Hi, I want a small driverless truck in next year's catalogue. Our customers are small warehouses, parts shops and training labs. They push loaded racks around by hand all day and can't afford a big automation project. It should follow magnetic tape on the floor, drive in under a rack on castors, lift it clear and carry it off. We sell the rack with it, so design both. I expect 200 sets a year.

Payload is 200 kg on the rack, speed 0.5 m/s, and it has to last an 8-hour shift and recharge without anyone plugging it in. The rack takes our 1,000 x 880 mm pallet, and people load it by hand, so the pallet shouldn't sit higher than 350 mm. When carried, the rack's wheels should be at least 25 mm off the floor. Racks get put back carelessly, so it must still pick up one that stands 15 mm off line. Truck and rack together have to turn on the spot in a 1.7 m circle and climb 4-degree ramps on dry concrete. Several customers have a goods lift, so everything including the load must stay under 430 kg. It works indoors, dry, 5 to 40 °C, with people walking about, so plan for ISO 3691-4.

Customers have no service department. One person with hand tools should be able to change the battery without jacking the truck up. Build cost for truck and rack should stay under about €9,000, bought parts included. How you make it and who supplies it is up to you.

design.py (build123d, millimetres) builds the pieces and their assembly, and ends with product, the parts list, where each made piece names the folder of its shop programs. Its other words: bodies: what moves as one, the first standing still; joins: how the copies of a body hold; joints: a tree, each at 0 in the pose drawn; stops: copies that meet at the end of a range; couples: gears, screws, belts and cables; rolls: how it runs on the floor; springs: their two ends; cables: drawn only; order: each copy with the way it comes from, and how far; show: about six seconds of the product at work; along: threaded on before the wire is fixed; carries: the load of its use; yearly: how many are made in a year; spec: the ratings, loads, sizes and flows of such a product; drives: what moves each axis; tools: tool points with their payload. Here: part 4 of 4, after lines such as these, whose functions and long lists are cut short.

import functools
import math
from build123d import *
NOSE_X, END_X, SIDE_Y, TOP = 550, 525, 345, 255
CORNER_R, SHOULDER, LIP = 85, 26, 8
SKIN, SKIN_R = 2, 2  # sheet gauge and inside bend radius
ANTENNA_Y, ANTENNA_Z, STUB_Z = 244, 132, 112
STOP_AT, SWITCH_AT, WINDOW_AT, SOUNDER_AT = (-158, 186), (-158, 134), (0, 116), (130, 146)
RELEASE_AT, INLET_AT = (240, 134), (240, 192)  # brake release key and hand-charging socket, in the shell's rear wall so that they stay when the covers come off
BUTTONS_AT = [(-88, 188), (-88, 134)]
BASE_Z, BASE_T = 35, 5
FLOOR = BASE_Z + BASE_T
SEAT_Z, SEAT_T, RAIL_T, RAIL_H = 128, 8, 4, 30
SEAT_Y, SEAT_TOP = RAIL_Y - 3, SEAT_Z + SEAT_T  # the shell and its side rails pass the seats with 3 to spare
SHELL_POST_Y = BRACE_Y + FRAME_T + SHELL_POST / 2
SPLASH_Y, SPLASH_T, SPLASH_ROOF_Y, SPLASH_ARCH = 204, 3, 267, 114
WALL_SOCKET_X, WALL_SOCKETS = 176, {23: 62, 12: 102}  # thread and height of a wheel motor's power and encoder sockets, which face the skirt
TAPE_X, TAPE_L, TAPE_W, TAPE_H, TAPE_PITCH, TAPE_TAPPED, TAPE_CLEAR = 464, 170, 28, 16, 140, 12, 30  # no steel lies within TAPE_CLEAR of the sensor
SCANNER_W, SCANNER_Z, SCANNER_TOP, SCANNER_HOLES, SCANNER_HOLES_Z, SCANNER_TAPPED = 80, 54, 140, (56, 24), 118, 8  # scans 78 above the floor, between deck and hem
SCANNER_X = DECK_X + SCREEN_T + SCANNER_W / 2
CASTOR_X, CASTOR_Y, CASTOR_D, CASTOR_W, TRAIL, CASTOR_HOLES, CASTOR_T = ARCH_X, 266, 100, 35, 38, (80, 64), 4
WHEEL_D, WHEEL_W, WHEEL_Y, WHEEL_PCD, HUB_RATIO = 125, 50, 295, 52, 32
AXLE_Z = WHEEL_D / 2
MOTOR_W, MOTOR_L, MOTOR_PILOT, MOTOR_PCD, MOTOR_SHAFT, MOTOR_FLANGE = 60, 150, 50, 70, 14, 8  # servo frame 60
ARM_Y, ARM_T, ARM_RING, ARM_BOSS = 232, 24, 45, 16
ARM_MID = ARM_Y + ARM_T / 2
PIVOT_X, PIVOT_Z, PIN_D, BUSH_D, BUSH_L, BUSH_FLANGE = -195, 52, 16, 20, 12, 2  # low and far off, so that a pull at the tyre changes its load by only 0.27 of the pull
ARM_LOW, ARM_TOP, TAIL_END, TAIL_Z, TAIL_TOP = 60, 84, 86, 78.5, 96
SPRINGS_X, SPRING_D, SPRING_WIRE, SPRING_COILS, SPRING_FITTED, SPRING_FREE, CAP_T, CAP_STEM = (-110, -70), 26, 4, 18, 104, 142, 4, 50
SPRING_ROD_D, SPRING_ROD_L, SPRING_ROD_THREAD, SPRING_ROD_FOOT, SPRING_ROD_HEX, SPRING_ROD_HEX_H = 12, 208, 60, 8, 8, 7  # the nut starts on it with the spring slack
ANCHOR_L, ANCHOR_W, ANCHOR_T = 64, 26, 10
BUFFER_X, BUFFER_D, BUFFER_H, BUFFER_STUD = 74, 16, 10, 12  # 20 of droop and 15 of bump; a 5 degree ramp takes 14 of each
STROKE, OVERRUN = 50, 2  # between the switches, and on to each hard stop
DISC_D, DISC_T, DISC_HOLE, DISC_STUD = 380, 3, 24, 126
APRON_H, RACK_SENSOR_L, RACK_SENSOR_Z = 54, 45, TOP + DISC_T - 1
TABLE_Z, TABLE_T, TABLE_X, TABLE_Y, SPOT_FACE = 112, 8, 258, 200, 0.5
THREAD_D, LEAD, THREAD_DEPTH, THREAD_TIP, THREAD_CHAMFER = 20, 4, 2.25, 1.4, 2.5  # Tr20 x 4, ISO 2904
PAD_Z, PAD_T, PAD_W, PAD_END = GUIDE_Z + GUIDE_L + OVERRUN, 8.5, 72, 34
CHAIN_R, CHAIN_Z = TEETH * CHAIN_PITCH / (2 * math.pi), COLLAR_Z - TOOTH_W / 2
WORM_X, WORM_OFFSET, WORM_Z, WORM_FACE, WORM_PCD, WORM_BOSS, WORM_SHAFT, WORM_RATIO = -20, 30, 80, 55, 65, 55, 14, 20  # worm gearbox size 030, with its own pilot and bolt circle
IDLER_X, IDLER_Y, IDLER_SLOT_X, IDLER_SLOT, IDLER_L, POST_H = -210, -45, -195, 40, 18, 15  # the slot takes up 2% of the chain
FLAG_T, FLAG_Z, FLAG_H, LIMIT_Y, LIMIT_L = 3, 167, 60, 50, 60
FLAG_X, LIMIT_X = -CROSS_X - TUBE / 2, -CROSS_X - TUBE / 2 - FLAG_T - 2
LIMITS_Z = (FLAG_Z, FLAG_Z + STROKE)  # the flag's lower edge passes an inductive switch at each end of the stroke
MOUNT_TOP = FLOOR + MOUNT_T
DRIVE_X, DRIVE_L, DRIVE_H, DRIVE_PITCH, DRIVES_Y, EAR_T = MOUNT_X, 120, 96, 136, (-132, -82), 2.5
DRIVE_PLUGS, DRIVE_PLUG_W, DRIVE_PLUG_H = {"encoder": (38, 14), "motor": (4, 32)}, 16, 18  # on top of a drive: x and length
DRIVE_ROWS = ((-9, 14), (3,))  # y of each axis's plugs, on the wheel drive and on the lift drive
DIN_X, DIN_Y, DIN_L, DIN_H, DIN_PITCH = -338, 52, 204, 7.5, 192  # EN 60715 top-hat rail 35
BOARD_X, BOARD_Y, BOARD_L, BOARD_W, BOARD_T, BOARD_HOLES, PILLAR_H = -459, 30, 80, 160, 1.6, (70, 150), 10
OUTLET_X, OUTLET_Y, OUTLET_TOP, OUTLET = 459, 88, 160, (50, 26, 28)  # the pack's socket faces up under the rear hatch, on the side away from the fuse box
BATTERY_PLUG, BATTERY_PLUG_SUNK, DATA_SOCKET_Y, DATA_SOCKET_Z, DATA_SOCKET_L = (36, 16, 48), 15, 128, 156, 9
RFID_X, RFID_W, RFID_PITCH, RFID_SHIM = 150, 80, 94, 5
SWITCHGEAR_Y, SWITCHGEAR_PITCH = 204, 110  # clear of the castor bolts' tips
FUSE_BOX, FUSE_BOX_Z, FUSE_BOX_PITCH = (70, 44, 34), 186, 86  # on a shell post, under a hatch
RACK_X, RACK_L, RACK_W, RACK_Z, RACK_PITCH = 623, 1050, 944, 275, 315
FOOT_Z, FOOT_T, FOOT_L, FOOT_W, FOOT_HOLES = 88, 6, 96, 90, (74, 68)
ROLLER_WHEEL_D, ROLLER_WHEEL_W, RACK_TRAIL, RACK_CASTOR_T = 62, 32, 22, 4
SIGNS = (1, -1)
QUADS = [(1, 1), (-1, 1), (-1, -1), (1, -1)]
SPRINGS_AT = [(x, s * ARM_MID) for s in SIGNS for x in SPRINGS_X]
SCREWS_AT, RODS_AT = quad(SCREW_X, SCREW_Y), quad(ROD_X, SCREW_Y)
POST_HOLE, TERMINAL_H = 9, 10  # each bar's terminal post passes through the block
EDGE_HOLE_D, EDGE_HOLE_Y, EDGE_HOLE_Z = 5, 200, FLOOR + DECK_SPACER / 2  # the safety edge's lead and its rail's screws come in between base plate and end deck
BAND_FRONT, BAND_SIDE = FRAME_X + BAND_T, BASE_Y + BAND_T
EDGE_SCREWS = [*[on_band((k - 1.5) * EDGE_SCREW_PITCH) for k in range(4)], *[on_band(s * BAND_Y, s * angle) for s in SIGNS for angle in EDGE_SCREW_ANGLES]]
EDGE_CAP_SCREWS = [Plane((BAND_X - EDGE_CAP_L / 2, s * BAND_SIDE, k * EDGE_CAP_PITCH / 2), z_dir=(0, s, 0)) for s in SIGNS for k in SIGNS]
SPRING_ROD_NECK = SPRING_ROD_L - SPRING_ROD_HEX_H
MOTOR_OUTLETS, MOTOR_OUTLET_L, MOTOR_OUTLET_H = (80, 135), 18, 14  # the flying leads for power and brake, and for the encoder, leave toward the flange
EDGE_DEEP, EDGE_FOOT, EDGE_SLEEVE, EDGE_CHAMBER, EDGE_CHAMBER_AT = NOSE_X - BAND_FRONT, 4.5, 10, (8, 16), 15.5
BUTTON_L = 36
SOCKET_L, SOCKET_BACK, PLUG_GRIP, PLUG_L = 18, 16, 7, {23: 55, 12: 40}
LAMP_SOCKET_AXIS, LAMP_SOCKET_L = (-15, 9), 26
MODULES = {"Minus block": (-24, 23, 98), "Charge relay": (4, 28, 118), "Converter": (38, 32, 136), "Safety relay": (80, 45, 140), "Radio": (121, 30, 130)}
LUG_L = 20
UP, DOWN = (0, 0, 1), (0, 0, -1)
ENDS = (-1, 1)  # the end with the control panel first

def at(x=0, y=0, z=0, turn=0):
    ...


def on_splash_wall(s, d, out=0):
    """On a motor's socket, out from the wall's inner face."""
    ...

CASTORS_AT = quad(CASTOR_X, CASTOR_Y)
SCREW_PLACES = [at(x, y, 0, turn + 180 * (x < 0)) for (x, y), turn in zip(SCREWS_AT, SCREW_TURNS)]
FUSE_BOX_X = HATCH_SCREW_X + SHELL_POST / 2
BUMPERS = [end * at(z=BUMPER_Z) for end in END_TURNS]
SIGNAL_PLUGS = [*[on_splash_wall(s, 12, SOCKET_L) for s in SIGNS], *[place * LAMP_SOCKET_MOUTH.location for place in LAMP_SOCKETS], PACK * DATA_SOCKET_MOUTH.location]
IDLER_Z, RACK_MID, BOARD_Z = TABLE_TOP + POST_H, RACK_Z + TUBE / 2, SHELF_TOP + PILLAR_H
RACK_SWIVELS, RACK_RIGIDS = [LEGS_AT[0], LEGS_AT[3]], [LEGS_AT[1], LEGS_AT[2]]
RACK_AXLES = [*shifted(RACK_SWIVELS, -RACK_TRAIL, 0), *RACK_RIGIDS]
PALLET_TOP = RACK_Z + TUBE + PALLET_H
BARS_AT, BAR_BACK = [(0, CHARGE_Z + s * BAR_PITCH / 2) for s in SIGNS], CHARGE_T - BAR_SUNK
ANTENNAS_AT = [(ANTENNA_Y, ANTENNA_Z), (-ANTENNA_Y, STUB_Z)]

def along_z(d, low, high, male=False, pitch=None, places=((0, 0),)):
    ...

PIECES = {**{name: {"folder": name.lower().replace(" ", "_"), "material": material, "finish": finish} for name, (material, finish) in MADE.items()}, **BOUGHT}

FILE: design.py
PIECES["Spring rod"]["threads"] = [*along_z(SPRING_ROD_FOOT, -ANCHOR_T, -2, True), *along_z(SPRING_ROD_D, SPRING_ROD_L - SPRING_ROD_THREAD, SPRING_ROD_NECK - 1, True)]
PIECES["Spring anchor"]["threads"] = along_z(SPRING_ROD_FOOT, 0, ANCHOR_T, places=[(x - sum(SPRINGS_X) / 2, 0) for x in SPRINGS_X])


def c(name, *numbers):
    return [f"{name}-{n}" for n in numbers]


def first(name, count):
    return c(name, *range(1, count + 1))


def lot(name, k, size):
    """The k-th lot of that many copies."""
    return c(name, *range((k - 1) * size + 1, k * size + 1))


def each(k, *names):
    return [f"{name}-{k}" for name in names]


SIDES = {"left": (1, 1), "right": (2, -1)}
FOUR = (1, 2, 3, 4)
CARRIER = [*first("Carrier beam", 2), *first("Carrier tie", 2), *first("Nut pad", 4), *first("Plate block", 8), "Limit flag-1"]
RACK_FRAME = [*first("Rack end rail", 2), *first("Rack long rail", 3), *first("Rack cross piece", 6), *first("Rack leg", 4), *first("Foot plate", 4), *first("Corner guide", 4), *first("Guide ramp", 8)]
BODIES = {"chassis": ["Base plate-1"]}
for side, (k, s) in SIDES.items():
    BODIES[f"{side} arm"] = [*each(k, "Swing arm", "Servo motor", "Hub gear case"), *lot("Pivot bush", k, 2), *lot("Motor screw", k, 4), *lot("Hub gear screw", k, 4)]
    BODIES[f"{side} wheel"] = [*each(k, "Hub gear output", "Wheel centre", "Tyre"), *lot("Wheel screw", k, 6)]
    BODIES[f"{side} rotor"] = each(k, "Servo shaft", "Hub gear input")
for k in FOUR:
    BODIES[f"castor fork {k}"] = each(k, "Castor fork", "Castor axle")
    BODIES[f"castor wheel {k}"] = each(k, "Castor wheel")
    BODIES[f"screw {k}"] = [*each(k, "Lift screw", "Key", "Sprocket", "Screw locknut"), *lot("Screw bearing inner", k, 2), *lot("Bearing spacer", k, 2)]
BODIES.update({
    "chain drive": each(1, "Worm gear output", "Drive sprocket", "Shaft washer", "Shaft screw"), "lift rotor": ["Servo shaft-3", "Worm gear input-1"], "idler": ["Idler wheel-1"],
    "lift plate": [*CARRIER, *first("Lift nut", 4), *first("Guide rod", 4), *first("End washer", 4), *first("Washer screw", 4), *first("Nut screw", 8), *first("Rod screw", 4), "Lift plate-1", *first("Apron", 2),
                   *first("Plate screw", 8), "Disc-1", *first("Disc stud", 4), *first("Disc nut", 4), *first("Locator base", 4), *first("Locator screw", 16), *first("Locator jaw", 8), *first("Jaw screw", 16),
                   *first("Grease nipple", 4), "Rack sensor-1", "Sensor nut-1"],
    "station": ["Station tag-1"],
    "rack": [*RACK_FRAME, *first("Rack swivel plate", 2), *first("Rack rigid fork", 2), *first("Rack rigid axle", 2), *first("Rack bolt", 16)],
    "pallet": ["Pallet-1", *first("Carton", 4)]})
for k in (1, 2):
    BODIES[f"rack fork {k}"] = each(k, "Rack swivel fork", "Rack swivel axle")
    BODIES[f"rack wheel {k}"], BODIES[f"rack wheel {k + 2}"] = each(k, "Rack swivel wheel"), each(k, "Rack rigid wheel")


def joined(kind, *pairs):
    return [[a, b, kind] for a, b in pairs]


END_OF, SIDE_OF = {1: 2, 2: 1, 3: 1, 4: 2}, {1: 1, 2: 1, 3: 2, 4: 2}  # the end and the side at which each corner lies
# Chassis, carrier and rack are MIG welded, with no bead under the nut screws' heads; shell, coaming, hatch rails and apron are TIG welded, and the seams of shell and apron are ground flush.
# What is glued is self-adhesive, and goes on after the powder coat.
JOINS = [
    *joined("weld", *[pair for k in FOUR for pair in (
        (f"Wheel well-{k}", "Base plate-1"), (f"Castor seat-{k}", f"Wheel well-{k}"), (f"Bulkhead-{END_OF[k]}", f"Wheel well-{k}"), (f"Splash wall-{SIDE_OF[k]}", f"Castor seat-{k}"),
        (f"End brace-{k}", f"Wheel well-{k}"), (f"{'Panel' if END_OF[k] == 2 else 'Twin'} tab-{SIDE_OF[k]}", f"End brace-{k}"), each(k, "Shell post", "End brace"), (f"End brace-{k}", "Base plate-1"), (f"Shell corner-{k}", "Shell-1"), (f"Hatch lug-{k}", "Shell-1"),
        (f"Carrier tie-{END_OF[k]}", f"Carrier beam-{SIDE_OF[k]}"), (f"Nut pad-{k}", f"Carrier beam-{SIDE_OF[k]}"), (f"Plate block-{k}", f"Carrier beam-{SIDE_OF[k]}"),
        (f"Rack leg-{k}", f"Rack end rail-{END_OF[k]}"), (f"Rack leg-{k}", f"Foot plate-{k}"), (f"Corner guide-{k}", f"Rack leg-{k}"), (f"Corner guide-{k}", f"Rack long rail-{2 * SIDE_OF[k] - 1}"),
        *[(ramp, f"Corner guide-{k}") for ramp in lot("Guide ramp", k, 2)])]),
    *joined("weld", *[pair for k in (1, 2) for pair in (
        (f"Bulkhead-{k}", "Base plate-1"), each(k, "Ledge bar", "Bulkhead"), each(k, "Hatch rail", "Hatch"), (f"Deck rib-{k}", "Shell-1"), (f"Side rail-{k}", "Shell-1"), (f"Coaming-{k}", "Shell-1"),
        (f"Splash wall-{k}", "Base plate-1"), (f"Bumper band-{k}", "Base plate-1"), (f"Spring anchor-{k}", "Base plate-1"), (f"Apron-{k}", "Lift plate-1"),
        (f"Plate block-{k + 4}", f"Carrier beam-{k}"), (f"Plate block-{k + 6}", f"Carrier tie-{3 - k}"), *[(f"Rack end rail-{k}", rail) for rail in first("Rack long rail", 3)],
        *[(piece, rail) for piece in lot("Rack cross piece", k, 3) for rail in c("Rack long rail", k, k + 1)])], ("Limit flag-1", "Carrier tie-1"), ("Battery tray-1", "Base plate-1")),
    *joined("glue", *[each(k, "Lamp", "Hatch") for k in (1, 2)], ("Foam pad-1", "Battery strap-1")),
    *joined("clamp", *[("Deck seal-1", coaming) for coaming in first("Coaming", 2)]),
    *joined("press", *[(bush, f"Swing arm-{k}") for k in (1, 2) for bush in lot("Pivot bush", k, 2)], *[(stud, "Disc-1") for stud in first("Disc stud", 4)],
            *[(dowel, f"Clevis-{k}") for k in (1, 2) for dowel in lot("Clevis dowel", k, 2)]),
    *joined("snap", *[(f"{name}-1", "Top-hat rail-1") for name in MODULES], *[each(k, "Safety edge", "Edge rail") for k in (1, 2)], ("Battery plug-1", "Battery-1")),
    *joined("rests", *[(carton, "Pallet-1") for carton in first("Carton", 3)], ("Carton-4", "Carton-2"))]


def joint(name, kind, on, moves, place, axis, **more):
    return {"name": name, "type": kind, "on": on, "moves": moves, "at": list(place), "axis": list(axis), **more}


def swing(x, z, to):
    """The angle of the arm at which its point (x, z) is at another height."""
    reach, rise = x - PIVOT_X, z - PIVOT_Z
    return math.degrees(math.atan2(rise, reach) - math.asin((to - PIVOT_Z) / math.hypot(reach, rise)))


# The ring meets the buffer under the roof, and the tail the far edge of the one on the base plate
BUMP = round(swing(0, AXLE_Z, SEAT_TOP - SPLASH_T - BUFFER_H - ARM_RING), 1)
DROOP = round(swing(BUFFER_X + BUFFER_D / 2 - 1, TAIL_Z, FLOOR + BUFFER_H), 1)
ACROSS, AHEAD = (0, 1, 0), (1, 0, 0)
RACK_GAP = RACK_Z - TOP - DISC_T
JOINTS = [joint("lift", "slide", "chassis", "lift plate", (0, 0, TOP), UP, range=[-OVERRUN, STROKE + OVERRUN])]
for side, (k, s) in SIDES.items():
    JOINTS += [joint(f"{side} suspension", "hinge", "chassis", f"{side} arm", (PIVOT_X, s * ARM_MID, PIVOT_Z), ACROSS, range=[BUMP, DROOP], holds_by="load"),
               joint(f"{side} wheel", "hinge", f"{side} arm", f"{side} wheel", (0, s * WHEEL_Y, AXLE_Z), ACROSS),
               joint(f"{side} rotor", "hinge", f"{side} arm", f"{side} rotor", (0, s * ARM_Y, AXLE_Z), ACROSS)]
for k, (x, y), screw in zip(FOUR, CASTORS_AT, SCREWS_AT):
    JOINTS += [joint(f"castor swivel {k}", "hinge", "chassis", f"castor fork {k}", (x, y, SEAT_Z - 10), UP),
               joint(f"castor wheel {k}", "hinge", f"castor fork {k}", f"castor wheel {k}", (x + TRAIL, y, CASTOR_D / 2), ACROSS),
               joint(f"screw {k}", "hinge", "chassis", f"screw {k}", (*screw, TABLE_Z), UP)]
JOINTS += [joint("chain drive", "hinge", "chassis", "chain drive", (WORM_X, 0, TABLE_Z), UP),
           joint("lift rotor", "hinge", "chassis", "lift rotor", (WORM_X - WORM_FACE, WORM_OFFSET, WORM_Z), AHEAD),
           joint("idler", "hinge", "chassis", "idler", (IDLER_X, IDLER_Y, CHAIN_Z), UP),
           # Tag, rack and pallet are not joined to the vehicle: the tag is stuck to the floor, the rack stands there until the plate lifts it, and the pallet lies on the rack.
           joint("docking", "slide", "chassis", "station", (RACK_X, 0, 0), AHEAD, range=[-RACK_X, 700], loose=True),
           joint("rack off floor", "slide", "station", "rack", (RACK_X, 0, RACK_Z), UP, range=[0, STROKE - RACK_GAP], loose=True),
           joint("pallet off rack", "slide", "rack", "pallet", (RACK_X, 0, PALLET_TOP), UP, range=[0, 60], loose=True)]
JOINTS += [joint(f"rack swivel {k}", "hinge", "rack", f"rack fork {k}", (*p, FOOT_Z - 8), UP) for k, p in enumerate(RACK_SWIVELS, 1)]
JOINTS += [joint(f"rack wheel {k}", "hinge", f"rack fork {k}" if k < 3 else "rack", f"rack wheel {k}", (*p, ROLLER_WHEEL_D / 2), ACROSS) for k, p in enumerate(RACK_AXLES, 1)]

# The motors drive and the wheels and plate follow; the couples are written from the driven axis back to its motor
COUPLES = [
    *[{"follows": f"{side} rotor", "drive": f"{side} wheel", "ratio": HUB_RATIO, "between": each(k, "Hub gear input", "Hub gear output"), "unit": True} for side, (k, s) in SIDES.items()],
    {"follows": "screw 1", "drive": "lift", "ratio": -360 / LEAD, "between": ["Lift screw-1", "Lift nut-1"]},
    *[{"follows": f"screw {k}", "drive": "screw 1", "between": c("Sprocket", k, 1), "belt": "Chain-1", "ratio": 1} for k in FOUR[1:]],
    # The chain is not crossed: the drive sprocket and the idler run on its outside, and so turn the other way
    {"follows": "chain drive", "drive": "screw 1", "between": ["Drive sprocket-1", "Sprocket-1"], "belt": "Chain-1", "crossed": True, "ratio": -1},
    {"follows": "idler", "drive": "screw 1", "between": ["Idler wheel-1", "Sprocket-1"], "belt": "Chain-1", "crossed": True, "ratio": -1},
    {"follows": "lift rotor", "drive": "chain drive", "ratio": WORM_RATIO, "between": ["Worm gear input-1", "Worm gear output-1"], "unit": True}]

MOTOR_RATED, MOTOR_AMPS, DRIVE_AMPS, TRAVEL_SPEED = 1.27, 20, 30, 500
MOTOR_PEAK = MOTOR_RATED * DRIVE_AMPS / MOTOR_AMPS  # at the drive's current limit
HUB_GAIN = HUB_RATIO * 0.85
WORM_RATED, WORM_PEAK = 12, MOTOR_RATED * WORM_RATIO * 0.7  # N m at the gearbox's output; the lift drive is set to the motor's rated current
LIFT_GAIN = 0.95 * 0.3 * 2 * math.pi / (LEAD / 1000)  # chain and screws, N for each N m
DRIVES = [*[{"joint": f"{side} wheel", "by": each(k, "Servo motor", "Servo shaft"), "rated": int(MOTOR_RATED * HUB_GAIN), "peak": int(MOTOR_PEAK * HUB_GAIN), "speed": round(math.degrees(TRAVEL_SPEED / AXLE_Z)), "brake": True}
            for side, (k, s) in SIDES.items()],
          {"joint": "lift", "by": each(3, "Servo motor", "Servo shaft"), "rated": int(WORM_RATED * LIFT_GAIN), "peak": int(WORM_PEAK * LIFT_GAIN), "speed": 10, "brake": True}]


def put(names, way=UP, travel=30, **more):
    return {"put": [names] if isinstance(names, str) else names, "from": list(way), "travel": travel, **more}


def group(name, start, *later):
    return {"group": name, "steps": [{"put": [start] if isinstance(start, str) else start}, *later]}


def one_by_one(names, *how, **more):
    return [put(name, *how, **more) for name in names]


BACK = (-1, 0, 0)
OUT = {1: BACK, 2: AHEAD}  # out of each end


def drive_unit(side):
    """Goes in from the side with its flying leads, and is screwed down from above; with skirt and lift plate off it comes out while the vehicle stands on its castors."""
    k, s = SIDES[side]
    out, inward = (0, s, 0), (0, -s, 0)
    return [group(f"{side} clevis", f"Clevis-{k}", put(lot("Clevis dowel", k, 2), DOWN, 20)),
            group(f"{side} drive", f"Swing arm-{k}", put(f"Pivot bush-{2 * k - 1}", ACROSS), put(f"Pivot bush-{2 * k}", (0, -1, 0)),
                  put(each(k, "Hub gear case", "Hub gear input", "Hub gear output"), out, 40), put(lot("Hub gear screw", k, 4), inward, 45),
                  put(each(k, "Servo motor", "Servo shaft"), inward, 45), put(lot("Motor screw", k, 4), inward, 160), put(each(k, "Wheel centre", "Tyre"), out, 60), put(lot("Wheel screw", k, 6), out),
                  put(f"@{side} clevis", UP, 60), put(f"Pivot pin-{k}", out, 70), put(f"Pin clip-{k}")),
            {"put": [f"@{side} drive"], "path": [[0, 0, BASE_T + 1], [0, 280 * s, 0]]}]


def bumper(k):
    """The rail is screwed to the band, the rubber clipped into it, and a cap screwed on at each end."""
    ways = [[round(v, 4) for v in (BUMPERS[k - 1] * p.location).z_axis.direction] for p in EDGE_SCREWS + EDGE_CAP_SCREWS]
    driven = [put(name, way) for name, way in zip(lot("Edge screw", k, 8) + lot("Edge cap screw", k, 4), ways)]
    return [put(f"Edge rail-{k}", OUT[k], 120), *driven[:8], put(f"Safety edge-{k}", OUT[k], 120), put(lot("Edge cap", k, 2), OUT[3 - k]), *driven[8:]]


def lift_screw(k):
    return [group(f"screw {k}", f"Lift screw-{k}", put(f"Key-{k}", tuple(SCREW_PLACES[k - 1].x_axis.direction), 10), put(f"Sprocket-{k}", DOWN, 80), put(f"Bearing spacer-{2 * k - 1}", DOWN, 60)),
            *[put(each(n, "Screw bearing outer", "Screw bearing inner"), UP, 40) for n in (2 * k - 1, 2 * k)], put(f"Bearing circlip-{k}"),
            put(f"@screw {k}", UP, 70), put(f"Bearing spacer-{2 * k}", DOWN), put(f"Screw locknut-{k}", DOWN)]


def end_deck(k):
    return [group(f"end deck {k}", f"End deck-{k}", put(f"Tape sensor-{k}", DOWN), put(lot("Sensor screw", k, 2))), put(lot("Deck spacer", k, 4), UP, 20),
            {"put": [f"@end deck {k}"], "path": [[0, 0, 24], [120 * OUT[k][0], 0, 0]]}, put(lot("Deck screw", k, 4))]


def scanner(k):
    return [group(f"scanner {k}", f"Scanner bracket-{k}", put(f"Scanner-{k}", OUT[k]), put(lot("Scanner screw", k, 4), OUT[3 - k])),
            {"put": [f"@scanner {k}"], "path": [[0, 0, 2], [130 * OUT[k][0], 0, 0]]}, put(lot("Foot screw", k, 2))]


def window(k):
    return [put(f"Status window-{k}", OUT[3 - k]), put(lot("Window screw", k, 2), OUT[k]), put(lot("Window nut", k, 2), OUT[3 - k])]


ORDER = [
    {"put": ["Base plate-1"]}, put(first("Spring anchor", 2), DOWN), put(first("Wheel well", 4)),
    *[step for k in OUT for step in (group(f"bulkhead {k}", f"Bulkhead-{k}", put(f"Ledge bar-{k}", DOWN)), put(f"@bulkhead {k}", UP, 100))], put(first("End brace", 4), UP, 100),
    put(first("Twin tab", 2), BACK), put(first("Panel tab", 2), AHEAD), put(first("Shell post", 4)), put(first("Castor seat", 4)), put(first("Splash wall", 2), UP, 110), put("Battery tray-1", UP, 100),
    *[put(f"Bumper band-{k}", OUT[k], 100) for k in OUT], *bumper(1), *bumper(2), put(first("Grommet", 3), BACK, 12),
    # The motors' sockets come with their leads, which are laid on the open base plate and up through the grommet.
    *[step for k, s in SIDES.values() for step in (put(each(k, "Motor socket", "Encoder socket"), (0, -s, 0)), put(each(k, "Motor socket nut", "Encoder socket nut"), (0, s, 0)))],
    put(first("Lamp socket", 2), AHEAD), put(first("Socket screw", 2), AHEAD),
    *[put(each(k, "Castor plate", "Castor fork", "Castor axle", "Castor wheel"), DOWN, 110) for k in FOUR], put(first("Castor bolt", 16), DOWN, 100),
    put(c("Buffer", 1, 2), DOWN), put(c("Buffer nut", 1, 2)), put(c("Buffer", 3, 4)), put(c("Buffer nut", 3, 4), DOWN),
    put("Reader frame-1"), put("RFID reader-1"), put(first("Reader screw", 4)), *end_deck(1), *end_deck(2), *scanner(1),
    group("carrier", "Carrier beam-1", put(first("Carrier tie", 2), (0, -1, 0)), put("Carrier beam-2", (0, -1, 0)), put(first("Nut pad", 4), DOWN), put(first("Plate block", 8)), put("Limit flag-1", BACK)),

    group("lift gear", "Lift table-1", put(first("Bearing housing", 4), UP, 40), put(first("Housing screw", 16)), put(first("Linear bush", 4), DOWN, 90), put(first("Bush screw", 16), DOWN),
          put(each(1, "Worm gear case", "Worm gear input", "Worm gear output"), DOWN, 45), put(first("Reducer screw", 4)), put(each(3, "Servo motor", "Servo shaft"), BACK, 45), put(lot("Motor screw", 3, 4), BACK, 160),
          *[step for k in FOUR for step in lift_screw(k)], *one_by_one(each(1, "Drive sprocket", "Shaft washer", "Shaft screw")),
          put("Idler bolt-1", DOWN, 70), put("Idler post-1", UP, 60), put(each(1, "Idler hub", "Idler wheel"), UP, 40), put("Idler washer-1"), put("Idler nut-1"),
          # Each screw is turned until a half-nut gauge on its housing drops into its thread; the chain is then laid on the open sprockets, closed and tensioned. One tooth is 0.2 of height.
          {"put": ["Chain-1"], "in_place": "wound"},
          put("Limit bracket-1"), put(first("Bracket screw", 2)), put(first("Guard post", 4)), put("Chain guard-1", UP, 120), put(first("Guard screw", 4)),
          put(first("Limit switch", 2), BACK, 50), put(c("Limit nut", 1, 3), AHEAD, 45), put(c("Limit nut", 2, 4), BACK),
          put(first("Guide rod", 4), UP, 140), put(first("End washer", 4), DOWN), put(first("Washer screw", 4), DOWN),
          *[put(f"Lift nut-{k}", UP, 88, lead=LEAD, at=[*p, PAD_Z]) for k, p in zip(FOUR, SCREWS_AT)], put(c("Grease nipple", 2, 3), BACK), put(c("Grease nipple", 1, 4), AHEAD),
          put("@carrier", UP, 100), put(first("Rod screw", 4), UP, 70), put(first("Nut screw", 8), UP, 60)),
    put("@lift gear", UP, 220), put(first("Table screw", 6)),
    group("electrics", "Mounting plate-1", put(each(1, "Wheel drive", "Lift drive")), put(first("Drive screw", 4), UP, 110), put("Top-hat rail-1"), put(first("Rail screw", 2)),
          put("Board shelf-1", UP, 110), put(first("Shelf screw", 2)), *one_by_one([f"{name}-1" for name in MODULES]), put(first("Board pillar", 4)), put("Control board-1"), put(first("Board screw", 4))),
    put("@electrics", UP, 220), put(first("Mount screw", 4)), put("Contactor-1"), put(first("Switchgear screw", 2)),
    *[step for k, box in zip(OUT, ("Plus block-1", "Main fuse-1")) for step in (put(box, OUT[k]), put(lot("Switchgear screw", k + 1, 2), OUT[k]))],
    put(first("Tray post", 4)), put(first("Cable tray", 2), UP, 70), put(first("Tray screw", 4)),
    group("control panel", "Control panel-1", *window(1), put(["Stop button-1", "Main switch-1", *first("Push button", 2), "Charging block-1"], BACK, 45),
          put([*first("Button nut", 4), "Sounder-1"], AHEAD, 45), put([*first("Block screw", 4), *first("Sounder screw", 2), *first("Charging bar", 2)], BACK),
          put([*first("Bar screw", 4), *first("Block nut", 4), *first("Terminal post", 2)], AHEAD), put(first("Cable lug", 2), AHEAD), put(first("Terminal screw", 2), AHEAD)),
    group("rear panel", "Rear panel-1", *window(2), put("Stop button-2", AHEAD, 45), put("Button nut-5", BACK, 45)),
    group("shell", "Shell-1", *[put(f"Shell corner-{k}", (a, b, 1)) for k, (a, b) in zip(FOUR, QUADS)], *one_by_one(first("Coaming", 2), DOWN), put([*first("Hatch lug", 4), *first("Deck rib", 2)], DOWN),
          *[put(f"Side rail-{k}", (0, -s, 0)) for k, s in SIDES.values()], put("Deck seal-1", DOWN), put(each(1, "Antenna", "Stub antenna"), BACK), put(first("Antenna nut", 2), AHEAD, 15),
          put(each(1, "Brake release", "Charging socket"), AHEAD, 45), put(c("Button nut", 6, 7), BACK, 45)),
    put("@shell", UP, 220), put(first("Shell screw", 4)),
    *drive_unit("left"), *drive_unit("right"), put(first("Clevis screw", 8), UP, 170), *[put(each(k, "Motor plug", "Signal plug"), (0, s, 0), 40) for k, s in SIDES.values()],
    put(first("Spring rod", 4), UP, 240), put(first("Spring", 4), UP, 180), put(first("Spring cap", 4), UP, 120), put(first("Spring nut", 4), UP, 70),
    *[step for k, s in SIDES.values() for step in (put(f"Skirt-{k}", (0, s, 0)), put(lot("Skirt screw", k, 8), (0, s, 0)))],
    group("disc", "Disc-1", put(first("Disc stud", 4))),
    group("plate", "Lift plate-1", *one_by_one(first("Apron", 2), DOWN), put("@disc"), put(first("Disc nut", 4), DOWN), put(first("Locator base", 4)), put(first("Locator screw", 16)),
          put(first("Locator jaw", 8)), put(first("Jaw screw", 16)), put("Rack sensor-1", DOWN), put("Sensor nut-1", DOWN, 45)),
    put("@plate", UP, 80), put(first("Plate screw", 8)),
    # The battery slides in under the lowered plate, and so comes out by its handle with only the rear hatch, panel and scanner and its strap off.
    # Its power plug goes in last, from above, and is pulled first, with only the hatch off; the leads let it be laid on the deck, out of the pack's way.
    put("Battery-1", AHEAD, 280), group("strap", "Battery strap-1", put("Foam pad-1", DOWN)), {"put": ["@strap"], "path": [[0, 0, 16], [170, 0, 0]]},
    put(first("Strap washer", 2)), put(first("Strap screw", 2)), *scanner(2), put("Signal plug-5", AHEAD, 90),
    put("@control panel", BACK, 50), put("@rear panel", AHEAD, 50), *[put(lot("Panel screw", k, 4)[::2], OUT[k]) for k in OUT], put(c("Panel screw", 9, 10), BACK),
    put("Battery plug-1", UP, 110),
    # Each lamp is plugged in while its hatch lies on the deck.
    {"put": c("Signal plug", 3, 4), "path": [[0, -30, 0], [0, 0, 60]]},
    *[step for k in OUT for step in (group(f"hatch {k}", f"Hatch-{k}", put(f"Hatch rail-{k}", OUT[3 - k]), put(f"Lamp-{k}", (-OUT[k][0], 0, -1))), put(f"@hatch {k}", UP, 170), put(lot("Panel screw", k, 4)[1::2], OUT[k]))],
    put(first("Hatch screw", 8)),
    put("Station tag-1"),
    group("rack", "Rack long rail-2", put(lot("Rack cross piece", 1, 3), ACROSS), put(lot("Rack cross piece", 2, 3), (0, -1, 0)), put("Rack long rail-1", ACROSS), put("Rack long rail-3", (0, -1, 0)),
          *[put(f"Rack end rail-{k}", OUT[k]) for k in OUT], put(first("Rack leg", 4), DOWN), put(first("Foot plate", 4), DOWN),
          *[put(f"Corner guide-{k}", (a, b, 0)) for k, (a, b) in zip(FOUR, QUADS)], put(first("Guide ramp", 8), UP, 50),
          *[put(each(k, "Rack swivel plate", "Rack swivel fork", "Rack swivel axle", "Rack swivel wheel"), DOWN) for k in (1, 2)],
          *[put(each(k, "Rack rigid fork", "Rack rigid axle", "Rack rigid wheel"), DOWN) for k in (1, 2)], put(first("Rack bolt", 16), DOWN)),
    put("@rack", UP, 300), put("Pallet-1", UP, 60), put(first("Carton", 3)), put("Carton-4")]

# Supply rails
#   24 V battery, 63 A fuse in the main fuse box, 16 mm2: battery's plug > fuse box > contactor > plus block; return by the minus block and the box's minus stud. The plug is the service disconnect.
#   24 V drives, from the plus block: 50 A fuse and 10 mm2 to the wheel drive, 25 A fuse and 6 mm2 to the lift drive.
#   24 V control, 5 A fuse in the fuse box: main switch > converter (60 W) > safety relay, scanners and control board; the board makes its own 3.3 V.
#   24 V charging, 20 A: upper bar > charge relay, which the board closes once it reads a charger's voltage on the bars > 30 A fuse in the fuse box; lower bar > minus block.
#   The charging socket has two 6 mm2 leads, to that 30 A fuse and the minus stud, so a hand charger wakes a flat pack with everything else dead.
#   Both poles are kept off the chassis. Thin leads have several cores, and the ties that hold them to the trays are not drawn
# Loads and inputs
#   Wheel motors (20 A rated, 30 A at the drive's limit), their brakes and encoders: wheel drive > M23 and M12 sockets in the splash wall > the motor's flying leads, plugged behind the skirt.
#   Lift motor, brake and encoder: lift drive, by the flying leads alone. The drives share one link for CAN, safe torque off and the wheels' speed.
#   Brake release key: 5 A fuse > key > the wheel drive's release input, past the contactor and the main switch; its break contact holds safe torque off while the vehicle is pushed.
#   Scanners: safety relay, which takes the field for the direction of travel and has the drives stop on a ramp before the brakes close.
#     Laden at 0.5 m/s the vehicle runs 70 before it brakes, and 100 after at a floor friction of 0.4 (290 down 5 degrees).
#     The field is as wide as the rack and reaches 450 past the bumper; for docking at 0.1 m/s it is as wide as the body.
#   Stop buttons and safety edges: safety relay, which drops the contactor and the safe-torque-off inputs, so that the brakes close. The upper push button resets it;
#     held down while an edge is pressed, it lets the vehicle creep away from that edge.
#   Charging socket's pilot contact: safety relay, which holds the contactor and safe torque off for as long as a plug is in, or the lead is broken.
#   Tape sensors, RFID reader and the battery's BMS (RS485), radio (serial), bar voltage, rack sensor, limit switches, push buttons, lamps, sounder: one socket each on the board.
SOCKET_PITCH, SOCKET_X = 15, 33
SOCKET_ROWS = {1: ("bus", "radio", "charge", "safety", "limit low", "limit high", "power", "rfid", "rear tape"),
               -1: ("start", "reset", "bars", "front lamp", "front tape", "rack", "rear lamp", "sounder", "battery")}
SOCKETS = {name: (s * SOCKET_X, (k - (len(row) - 1) / 2) * SOCKET_PITCH) for s, row in SOCKET_ROWS.items() for k, name in enumerate(row)}
RED, BLUE, ORANGE, GREY, JET = "red rubber", "blue rubber", "orange rubber", "grey rubber", "black rubber"
PLUG_Z, INNER_X = MOUNT_TOP + DRIVE_H + 4, END_X - BUTTON_L
LANE_Y, LANE_PITCH, LANE_Z = 278, 7, 153
CONTACTOR_Y, LUG_X = 22 - SWITCHGEAR_Y, TERMINAL_H + 3 - BAR_BACK - END_X
BOX_INNER, BOX_OUTER, BOX_LOW = FUSE_BOX[1] / 2 - SHELL_POST_Y, -FUSE_BOX[1] / 2 - SHELL_POST_Y, FUSE_BOX_Z - FUSE_BOX[0] / 2
POLES_Z, RACK_SENSOR_END = OUTLET_TOP - BATTERY_PLUG_SUNK + BATTERY_PLUG[2], RACK_SENSOR_Z - RACK_SENSOR_L


def lead(d, finish, *corners, end="chassis", tied=1, then=()):
    """A cable from corner to corner, with bends of 3.4 diameters' radius and its last points tied to the body at its end; then in a free loop to points (body, place, direction)."""
    spots = [Vector(*p) for p in corners]
    ways = [(b - a).normalized() for a, b in zip(spots, spots[1:])]
    through = [(spots[0], ways[0])]
    for here, before, after in zip(spots[1:], ways, ways[1:]):
        run = 3.4 * d * math.tan(math.radians(before.get_angle(after)) / 2) + 1
        through += [(here - before * run, before), (here + after * run, after)]
    through.append((spots[-1], ways[-1]))
    bodies = ["chassis"] * (len(through) - tied) + [end] * tied
    points = [*[(body, *point) for body, point in zip(bodies, through)], *then]
    return {"d": d, "finish": finish, "through": [[body, [round(v, 1) for v in p], [round(v, 3) for v in way]] for body, p, way in points]}


def top_of(name, x, y=0):
    return DIN_X + x, MODULES[name][0] + y, MODULES[name][2]


def plug(k, x, y=4):
    return DRIVE_X + x, DRIVES_Y[k] + y, PLUG_Z


def axis_plug(kind, k, row=0):
    return DRIVE_X + DRIVE_PLUGS[kind][0], DRIVES_Y[k] + DRIVE_ROWS[k][row], MOUNT_TOP + DRIVE_H + DRIVE_PLUG_H


def tail(place, z):
    return tuple((place * at(z=z)).position)


def behind(place, y, z, x):
    """From a terminal of a device in the rear wall, inward to x."""
    return [(u, y - place[0], place[1] + z) for u in (INNER_X, x)]


def socket(name):
    return BOARD_X + SOCKETS[name][0], BOARD_Y + SOCKETS[name][1], BOARD_Z + BOARD_T


def up(port, z):
    return [port, (*port[:2], z)]


def down(port, z):
    return up(port, z)[::-1]


def signal_lane(k, start, end):
    """Along the left cable tray, from one x to another."""
    return [(x, LANE_Y + LANE_PITCH * k, LANE_Z) for x in (start, end)]


def power_lane(y, start, end):
    return [(x, -y, LANE_Z) for x in (start, end)]


def battery_lead(finish, x):
    """Sags over the handle, and enters the fuse box above the pack's way out."""
    return lead(9, finish, *up((x, OUTLET_Y, POLES_Z), 226), (x, 36, 226), (x, 6, 174), (x, -92, 174), (x, -120, 214), (x, BOX_INNER, 214))


def charging_lead(finish, y):
    """With a loop, since the socket comes down with the shell."""
    return lead(5, finish, *behind(INLET_AT, y, 4, 420 - y), (420 - y, -286 - y, 202), (466 + y, -286 - y, 210), (466 + y, BOX_OUTER, 210))


def motor_lead(s):
    """Tied along the motor, through the arch, and in a loop to its plug."""
    x, z, end = (MOTOR_W + MOTOR_OUTLET_H) / 2, WALL_SOCKETS[23], ARM_Y - MOTOR_OUTLETS[0] + MOTOR_OUTLET_L / 2
    corners = [(WALL_SOCKET_X, 307, z), (116, 307, z + 6), (116, 221, z + 6), (x, 221, AXLE_Z), (x, end, AXLE_Z)]
    return lead(8, ORANGE, tail(on_splash_wall(s, 23, SOCKET_L), PLUG_L[23]), *[(u, s * v, w) for u, v, w in corners], end="left arm" if s > 0 else "right arm", tied=2)


def encoder_lead(s):
    x, z, end = (MOTOR_W + MOTOR_OUTLET_H) / 2, WALL_SOCKETS[12], ARM_Y - MOTOR_OUTLETS[1] + MOTOR_OUTLET_L / 2
    corners = [(WALL_SOCKET_X, 296, z), (116, 296, z), (116, 219, z - 8), (x, 219, 78), (x, end + 32, 78), (x, end + 7, AXLE_Z), (x, end, AXLE_Z)]
    return lead(5, GREY, tail(on_splash_wall(s, 12, SOCKET_L), PLUG_L[12]), *[(u, s * v, w) for u, v, w in corners], end="left arm" if s > 0 else "right arm", tied=6)


def from_wall(s, d, y):
    return [(WALL_SOCKET_X, s * v, WALL_SOCKETS[d]) for v in (SPLASH_Y - SOCKET_BACK, y)]


def to_drive(kind, k, row, y):
    """Through a grommet, up behind the bulkhead, and over to a plug on top of a drive."""
    x, low, high = {"motor": (-294, 60, 198), "encoder": (-285, 67, 184)}[kind]
    return [(x, y, low), (x, y, high), *down(axis_plug(kind, k, row), high)]


def from_lift_motor(k, run, y, z):
    x, side = WORM_X - WORM_FACE - MOTOR_OUTLETS[k] + MOTOR_OUTLET_L / 2, WORM_OFFSET - (MOTOR_W + MOTOR_OUTLET_H) / 2
    return [(x, side, WORM_Z), (x + run, side, WORM_Z), (x + run, y, z)]


def lamp_lead(s):
    """Folded under the hatch, and long enough to lay the hatch on the deck."""
    back, end = [(s * (END_X - SHOULDER / 2 - k), 130, TOP - SHOULDER / 2 - k) for k in (7.1, 20)], tail(SIGNAL_PLUGS[2 + (s > 0)], PLUG_L[12])
    return lead(3, GREY, *back, (s * 484, 90, 243), (s * 484, -60, 243), (end[0], -60, 243), (end[0], end[1] - 20, 243), (end[0], end[1] - 12, end[2]), end)


def from_lamp_socket(s, y):
    back = tail(SIGNAL_PLUGS[2 + (s > 0)], -2 * LAMP_SOCKET_L)
    return [back, (back[0], y, back[2])]


def from_edge(s, z):
    return [(s * (BAND_FRONT + EDGE_FOOT - EDGE_SLEEVE), EDGE_HOLE_Y, EDGE_HOLE_Z), *up((s * 454, EDGE_HOLE_Y, EDGE_HOLE_Z), z)]


def from_tape_sensor(s, z):
    return [(s * TAPE_X, TAPE_L / 2, EDGE_HOLE_Z), *up((s * TAPE_X, 173, EDGE_HOLE_Z), z)]


CABLES = [
    # Battery and drives
    battery_lead(RED, OUTLET_X - 7),
    battery_lead(JET, OUTLET_X + 7),
    lead(9, RED, (460, BOX_OUTER, 160), *power_lane(287, 460, -330), (-330, -SWITCHGEAR_Y - 22, LANE_Z)),
    lead(9, JET, (472, BOX_OUTER, 160), *power_lane(298, 472, -170), (-220, -298, 170), (-271, -298, 170), (-271, -58, 170), *down(top_of("Minus block", 32), 170)),
    lead(9, RED, (-CASTOR_X - 45, -205, 170), (-FUSE_BOX_X, -205, 170)),
    lead(8, RED, (-470, BOX_INNER, 208), (-470, -128, 208), *down(plug(0, -52), 208)),
    lead(6, RED, (-456, BOX_INNER, 180), (-456, -86, 180), *down(plug(1, -52, -4), 180)),
    lead(8, JET, *up(top_of("Minus block", -24), 204), *down(plug(0, -24, 14), 204)),
    lead(6, JET, *up(top_of("Minus block", -33, -6), 172), *down(plug(1, -40, 10), 172)),
    # Control supply and brake release
    lead(3, RED, (476, BOX_OUTER, 175), (482, -270, 172), *power_lane(313, 482, -474), (-474, -240, 138), (-474, -162, SWITCH_AT[1]), (-INNER_X, -162, SWITCH_AT[1])),
    lead(3, RED, (-INNER_X, -154, SWITCH_AT[1]), (-462, -154, SWITCH_AT[1]), (-462, -57, 134), (-392, -57, 134), (-392, 30, 152), *down(top_of("Converter", -28, -8), 152)),
    lead(3, JET, *up(top_of("Minus block", -14), 152), *down(top_of("Converter", -14, -8), 152)),
    lead(3, GREY, *up(top_of("Converter", 10), 154), *down(top_of("Safety relay", 10, -14), 154)),
    lead(3, GREY, *up(top_of("Converter", -32, 8), 178), *down(socket("power"), 178)),
    lead(4, RED, *behind(RELEASE_AT, 6, 0, 470), (470, -234, 104), *down((470, -200, BOX_LOW), 104)),
    lead(4, GREY, *behind(RELEASE_AT, -6, 0, 456), (456, -307, 138), *power_lane(307, 410, -420), (-420, -160, 164), *down(plug(0, -24, -10), 166)),
    # Charging
    lead(5, RED, (LUG_X, LUG_L, BARS_AT[0][1]), (LUG_X, 40, BARS_AT[0][1]), (-500, 40, 224), (-420, 12, 224), *down(top_of("Charge relay", -32, 8), 224)),
    lead(5, JET, (LUG_X, LUG_L, BARS_AT[1][1]), (LUG_X, 52, BARS_AT[1][1]), (-508, 52, 205), (-440, 44, 236), (-410, -17, 230), *down(top_of("Minus block", -33, 7), 230)),
    lead(5, RED, (450, BOX_OUTER, 160), *power_lane(278, 450, -270), (-270, -20, LANE_Z), *down(top_of("Charge relay", 32), LANE_Z)),
    charging_lead(RED, 4),
    charging_lead(JET, -4),
    lead(3, GREY, *up(socket("charge"), 174), *down(top_of("Charge relay", -34, -8), 174)),
    lead(3, GREY, *up(socket("bars"), 186), (-440, -8, 186), *down(top_of("Charge relay", -24, -8), 186)),
    lead(4, BLUE, tail(SIGNAL_PLUGS[4], PLUG_L[12]), (506, DATA_SOCKET_Y, DATA_SOCKET_Z), (506, 180, 140), (500, 230, 186), (484, 262, 170), *signal_lane(4, 482, -476), (-476, 150, 184), *down(socket("battery"), 184)),
    # Motors
    *[flying(s) for s in SIGNS for flying in (motor_lead, encoder_lead)],
    lead(8, ORANGE, *from_wall(-1, 23, 170), (WALL_SOCKET_X, -90, 45), (100, -90, 45), (64, -62, 45), (-90, -62, 45), (-210, -133, 60), *to_drive("motor", 0, 0, -133)),
    lead(5, GREY, *from_wall(-1, 12, 170), (WALL_SOCKET_X, -104, 60), (100, -100, 44), (62, -70, 44), (-86, -70, 44), (-196, -140, 67), *to_drive("encoder", 0, 0, -140)),
    lead(8, ORANGE, *from_wall(1, 23, 170), (WALL_SOCKET_X, 90, 45), (76, 90, 45), (76, -53, 45), (-94, -53, 45), (-214, -124, 60), *to_drive("motor", 0, 1, -124)),
    lead(5, GREY, *from_wall(1, 12, 170), (WALL_SOCKET_X, 104, 60), (64, 100, 44), (64, -45, 44), (-98, -45, 44), (-220, -116, 67), *to_drive("encoder", 0, 1, -116)),
    lead(8, ORANGE, *from_lift_motor(0, 30, -80, 76), (-220, -80, 72), (-246, -80, 60), *to_drive("motor", 1, 0, -80)),
    lead(5, GREY, *from_lift_motor(1, 20, -68, 67), *to_drive("encoder", 1, 0, -68)),
    lead(4, BLUE, *up(socket("bus"), 178), *down(plug(1, -52, 12), 178)),
    lead(4, BLUE, *up(plug(1, -40, -4), 164), *down(plug(0, -40, 12), 164)),
    # Stop circuit
    lead(6, GREY, (-SCANNER_X, SCANNER_W / 2, 122), (-SCANNER_X, 128, 122), (-400, 128, 134), (-400, 128, 186), *down(top_of("Safety relay", -32, 16), 186)),
    lead(6, GREY, (SCANNER_X, SCANNER_W / 2, 122), (SCANNER_X, 110, 122), (476, 170, 138), *signal_lane(2, 468, -334), (-334, 160, 170), *down(top_of("Safety relay", 4, 16), 170)),
    lead(4, GREY, (-INNER_X, *STOP_AT), (-472, *STOP_AT), (-472, -100, 192), (-440, -50, 212), *down(top_of("Safety relay", -24, -16), 212)),
    lead(4, GREY, (INNER_X, -STOP_AT[0], STOP_AT[1]), (474, -STOP_AT[0], STOP_AT[1]), (474, 250, 192), (420, 290, 196), (384, 250, 186), (410, 214, 176), (461, 236, 172), *signal_lane(1, 461, -320), (-320, 160, 164), *down(top_of("Safety relay", 18, 16), 164)),  # its loop lets the rear panel be laid aside
    lead(3, GREY, *behind(INLET_AT, 0, -6, 390), (390, -318, 166), *power_lane(318, 350, -190), (-240, -318, 186), (-279, -318, 186), (-279, -130, 186), (-270, -40, 200), (-270, 72, 200), *down(top_of("Safety relay", 32), 200)),
    lead(3, JET, *from_edge(-1, 200), (-454, 150, 200), *down(top_of("Safety relay", -22, 16), 200)),
    lead(3, JET, *from_edge(1, LANE_Z), *signal_lane(0, 454, -306), *down(top_of("Safety relay", 32, 16), 158)),
    lead(3, GREY, *up(top_of("Safety relay", 34, -14), 158), (-290, 30, 158), (-279, 0, 144), (-279, -156, 144), (-296, -168, 152), (-296, CONTACTOR_Y, 152)),
    lead(3, JET, *up(top_of("Minus block", 23, -8), 150), (-305, -60, 146), (-305, CONTACTOR_Y, 146)),  # the coil's return
    lead(3, GREY, *up(top_of("Safety relay", -8, -16), 186), (-350, -44, 186), *down(plug(1, -24, -4), 186)),
    lead(3, GREY, *up(top_of("Safety relay", -34, -16), 192), *down(socket("safety"), 192)),
    lead(3, GREY, (-INNER_X, -82, BUTTONS_AT[0][1]), (-476, -82, BUTTONS_AT[0][1]), (-470, -20, 204), (-440, 70, 204), *down(top_of("Safety relay", -32, -4), 204)),
    # Sensors, panel and radio
    lead(4, JET, *from_tape_sensor(-1, 178), (-TAPE_X, 66, 178), *down(socket("front tape"), 178)),
    lead(4, JET, *from_tape_sensor(1, 168), *signal_lane(3, 475, -424), (-424, 150, 176), *down(socket("rear tape"), 176)),
    lead(4, JET, (RFID_X - RFID_W / 2, 0, 55), (56, 0, 55), (40, 72, 44), (-190, 72, 44), (-235, 76, 84), (-250, 104, 80), (-289, 104, 74), (-289, 111, 150), (-388, 111, 152), (-400, 80, 176), *down(socket("rfid"), 176)),
    lead(3, JET, (LIMIT_X - LIMIT_L, LIMIT_Y, LIMITS_Z[0]), (-290, LIMIT_Y, LIMITS_Z[0]), (-380, 38, 172), *down(socket("limit low"), 172)),
    lead(3, JET, (LIMIT_X - LIMIT_L, LIMIT_Y, LIMITS_Z[1]), (-290, LIMIT_Y, LIMITS_Z[1]), (-320, 52, 181), (-380, 40, 182), *down(socket("limit high"), 182)),
    lead(3, JET, *up(socket("rack"), 188), (-440, 52, 189), (-300, 58, 189), (-280, 10, 159), (-130, 10, 159), (-130, -90, 159), (90, -90, 159), (90, -50, 159), (-110, -50, 159), (-110, 30, 159),  # folded, so that the plate can be lifted off
         then=[("lift plate", (0, 30, RACK_SENSOR_END - 12), (0, -1, 0)), ("lift plate", (0, 12, RACK_SENSOR_END - 12), (0, -1, 0)), ("lift plate", (0, 0, RACK_SENSOR_END), UP)]),
    lead(3, GREY, (-INNER_X, -92, BUTTONS_AT[0][1]), (-468, -92, BUTTONS_AT[0][1]), (-468, -40, 180), *down(socket("reset"), 180)),
    lead(3, GREY, (-INNER_X, *BUTTONS_AT[1]), (-476, *BUTTONS_AT[1]), (-476, -66, 172), *down(socket("start"), 172)),
    *[lamp_lead(s) for s in ENDS],
    lead(3, GREY, *from_lamp_socket(-1, 232), (-468, 232, 214), (-468, 100, 206), *down(socket("front lamp"), 196)),
    lead(3, GREY, *from_lamp_socket(1, 240), (490, 280, 200), *signal_lane(5, 490, -484), (-484, 200, 212), (-478, 84, 212), *down(socket("rear lamp"), 212)),
    lead(3, GREY, (-END_X + SKIN + 22, 140, 164), (-488, 140, 164), (-488, 130, 196), *down(socket("sounder"), 196)),
    lead(4, BLUE, *up(top_of("Radio", -34, 4), 218), *down(socket("radio"), 218)),
    lead(3, JET, *up(top_of("Radio", -10, 10), 146), (-348, 200, 143), (-400, ANTENNA_Y, 143), (-480, *ANTENNAS_AT[0]), (10 - END_X, *ANTENNAS_AT[0])),
    lead(3, JET, *up(top_of("Radio", -26, 10), 230), (-364, -235, 230), (-440, -ANTENNA_Y, 190), (-460, *ANTENNAS_AT[1]), (10 - END_X, *ANTENNAS_AT[1]))]

PAYLOAD = 200
product = {
    "name": "Under-ride lifting AGV with rack", "yearly": 200, "pieces": PIECES, "bodies": BODIES, "joins": JOINS, "joints": JOINTS, "couples": COUPLES, "drives": DRIVES,
    "stops": [{"joint": "lift", "at": -OVERRUN, "between": ["Nut pad-1", "Linear bush-1"]}, {"joint": "lift", "at": STROKE + OVERRUN, "between": ["End washer-1", "Linear bush-1"]},
              *[{"joint": f"{side} suspension", "at": angle, "between": [f"Swing arm-{k}", buffer]} for side, (k, s) in SIDES.items() for angle, buffer in zip((BUMP, DROOP), c("Buffer", k, k + 2))]],
    "springs": [{"copy": f"Spring-{k}", "from": [f"{'left' if y > 0 else 'right'} arm", [x, y, ARM_TOP]], "to": ["chassis", [x, y, ARM_TOP + SPRING_FITTED]]} for k, (x, y) in enumerate(SPRINGS_AT, 1)],
    "rolls": {"along": list(AHEAD), "wheels": [*[[f"{side} wheel", f"Tyre-{k}"] for side, (k, s) in SIDES.items()], *[[f"castor wheel {k}", f"Castor wheel-{k}"] for k in FOUR]]},
    "tools": [{"on": "Disc-1", "at": [0, 0, TOP + DISC_T], "payload_kg": PAYLOAD}],
    "carries": [{"on": ["Disc-1", *first("Locator base", 4)], "newtons": round(9.81 * PAYLOAD)}],
    "cables": CABLES, "order": ORDER,
    "show": [{"move": {"roll": RACK_X, "docking": -RACK_X}, "seconds": 2.2}, {"move": {"lift": RACK_GAP}, "seconds": 0.6},
             {"move": {"lift": STROKE, "rack off floor": STROKE - RACK_GAP}, "seconds": 1.4}, {"move": {"roll": 0}, "seconds": 2.2}],
    "spec": {"grams": 168000, "volts": 24, "run_hours": 8}}
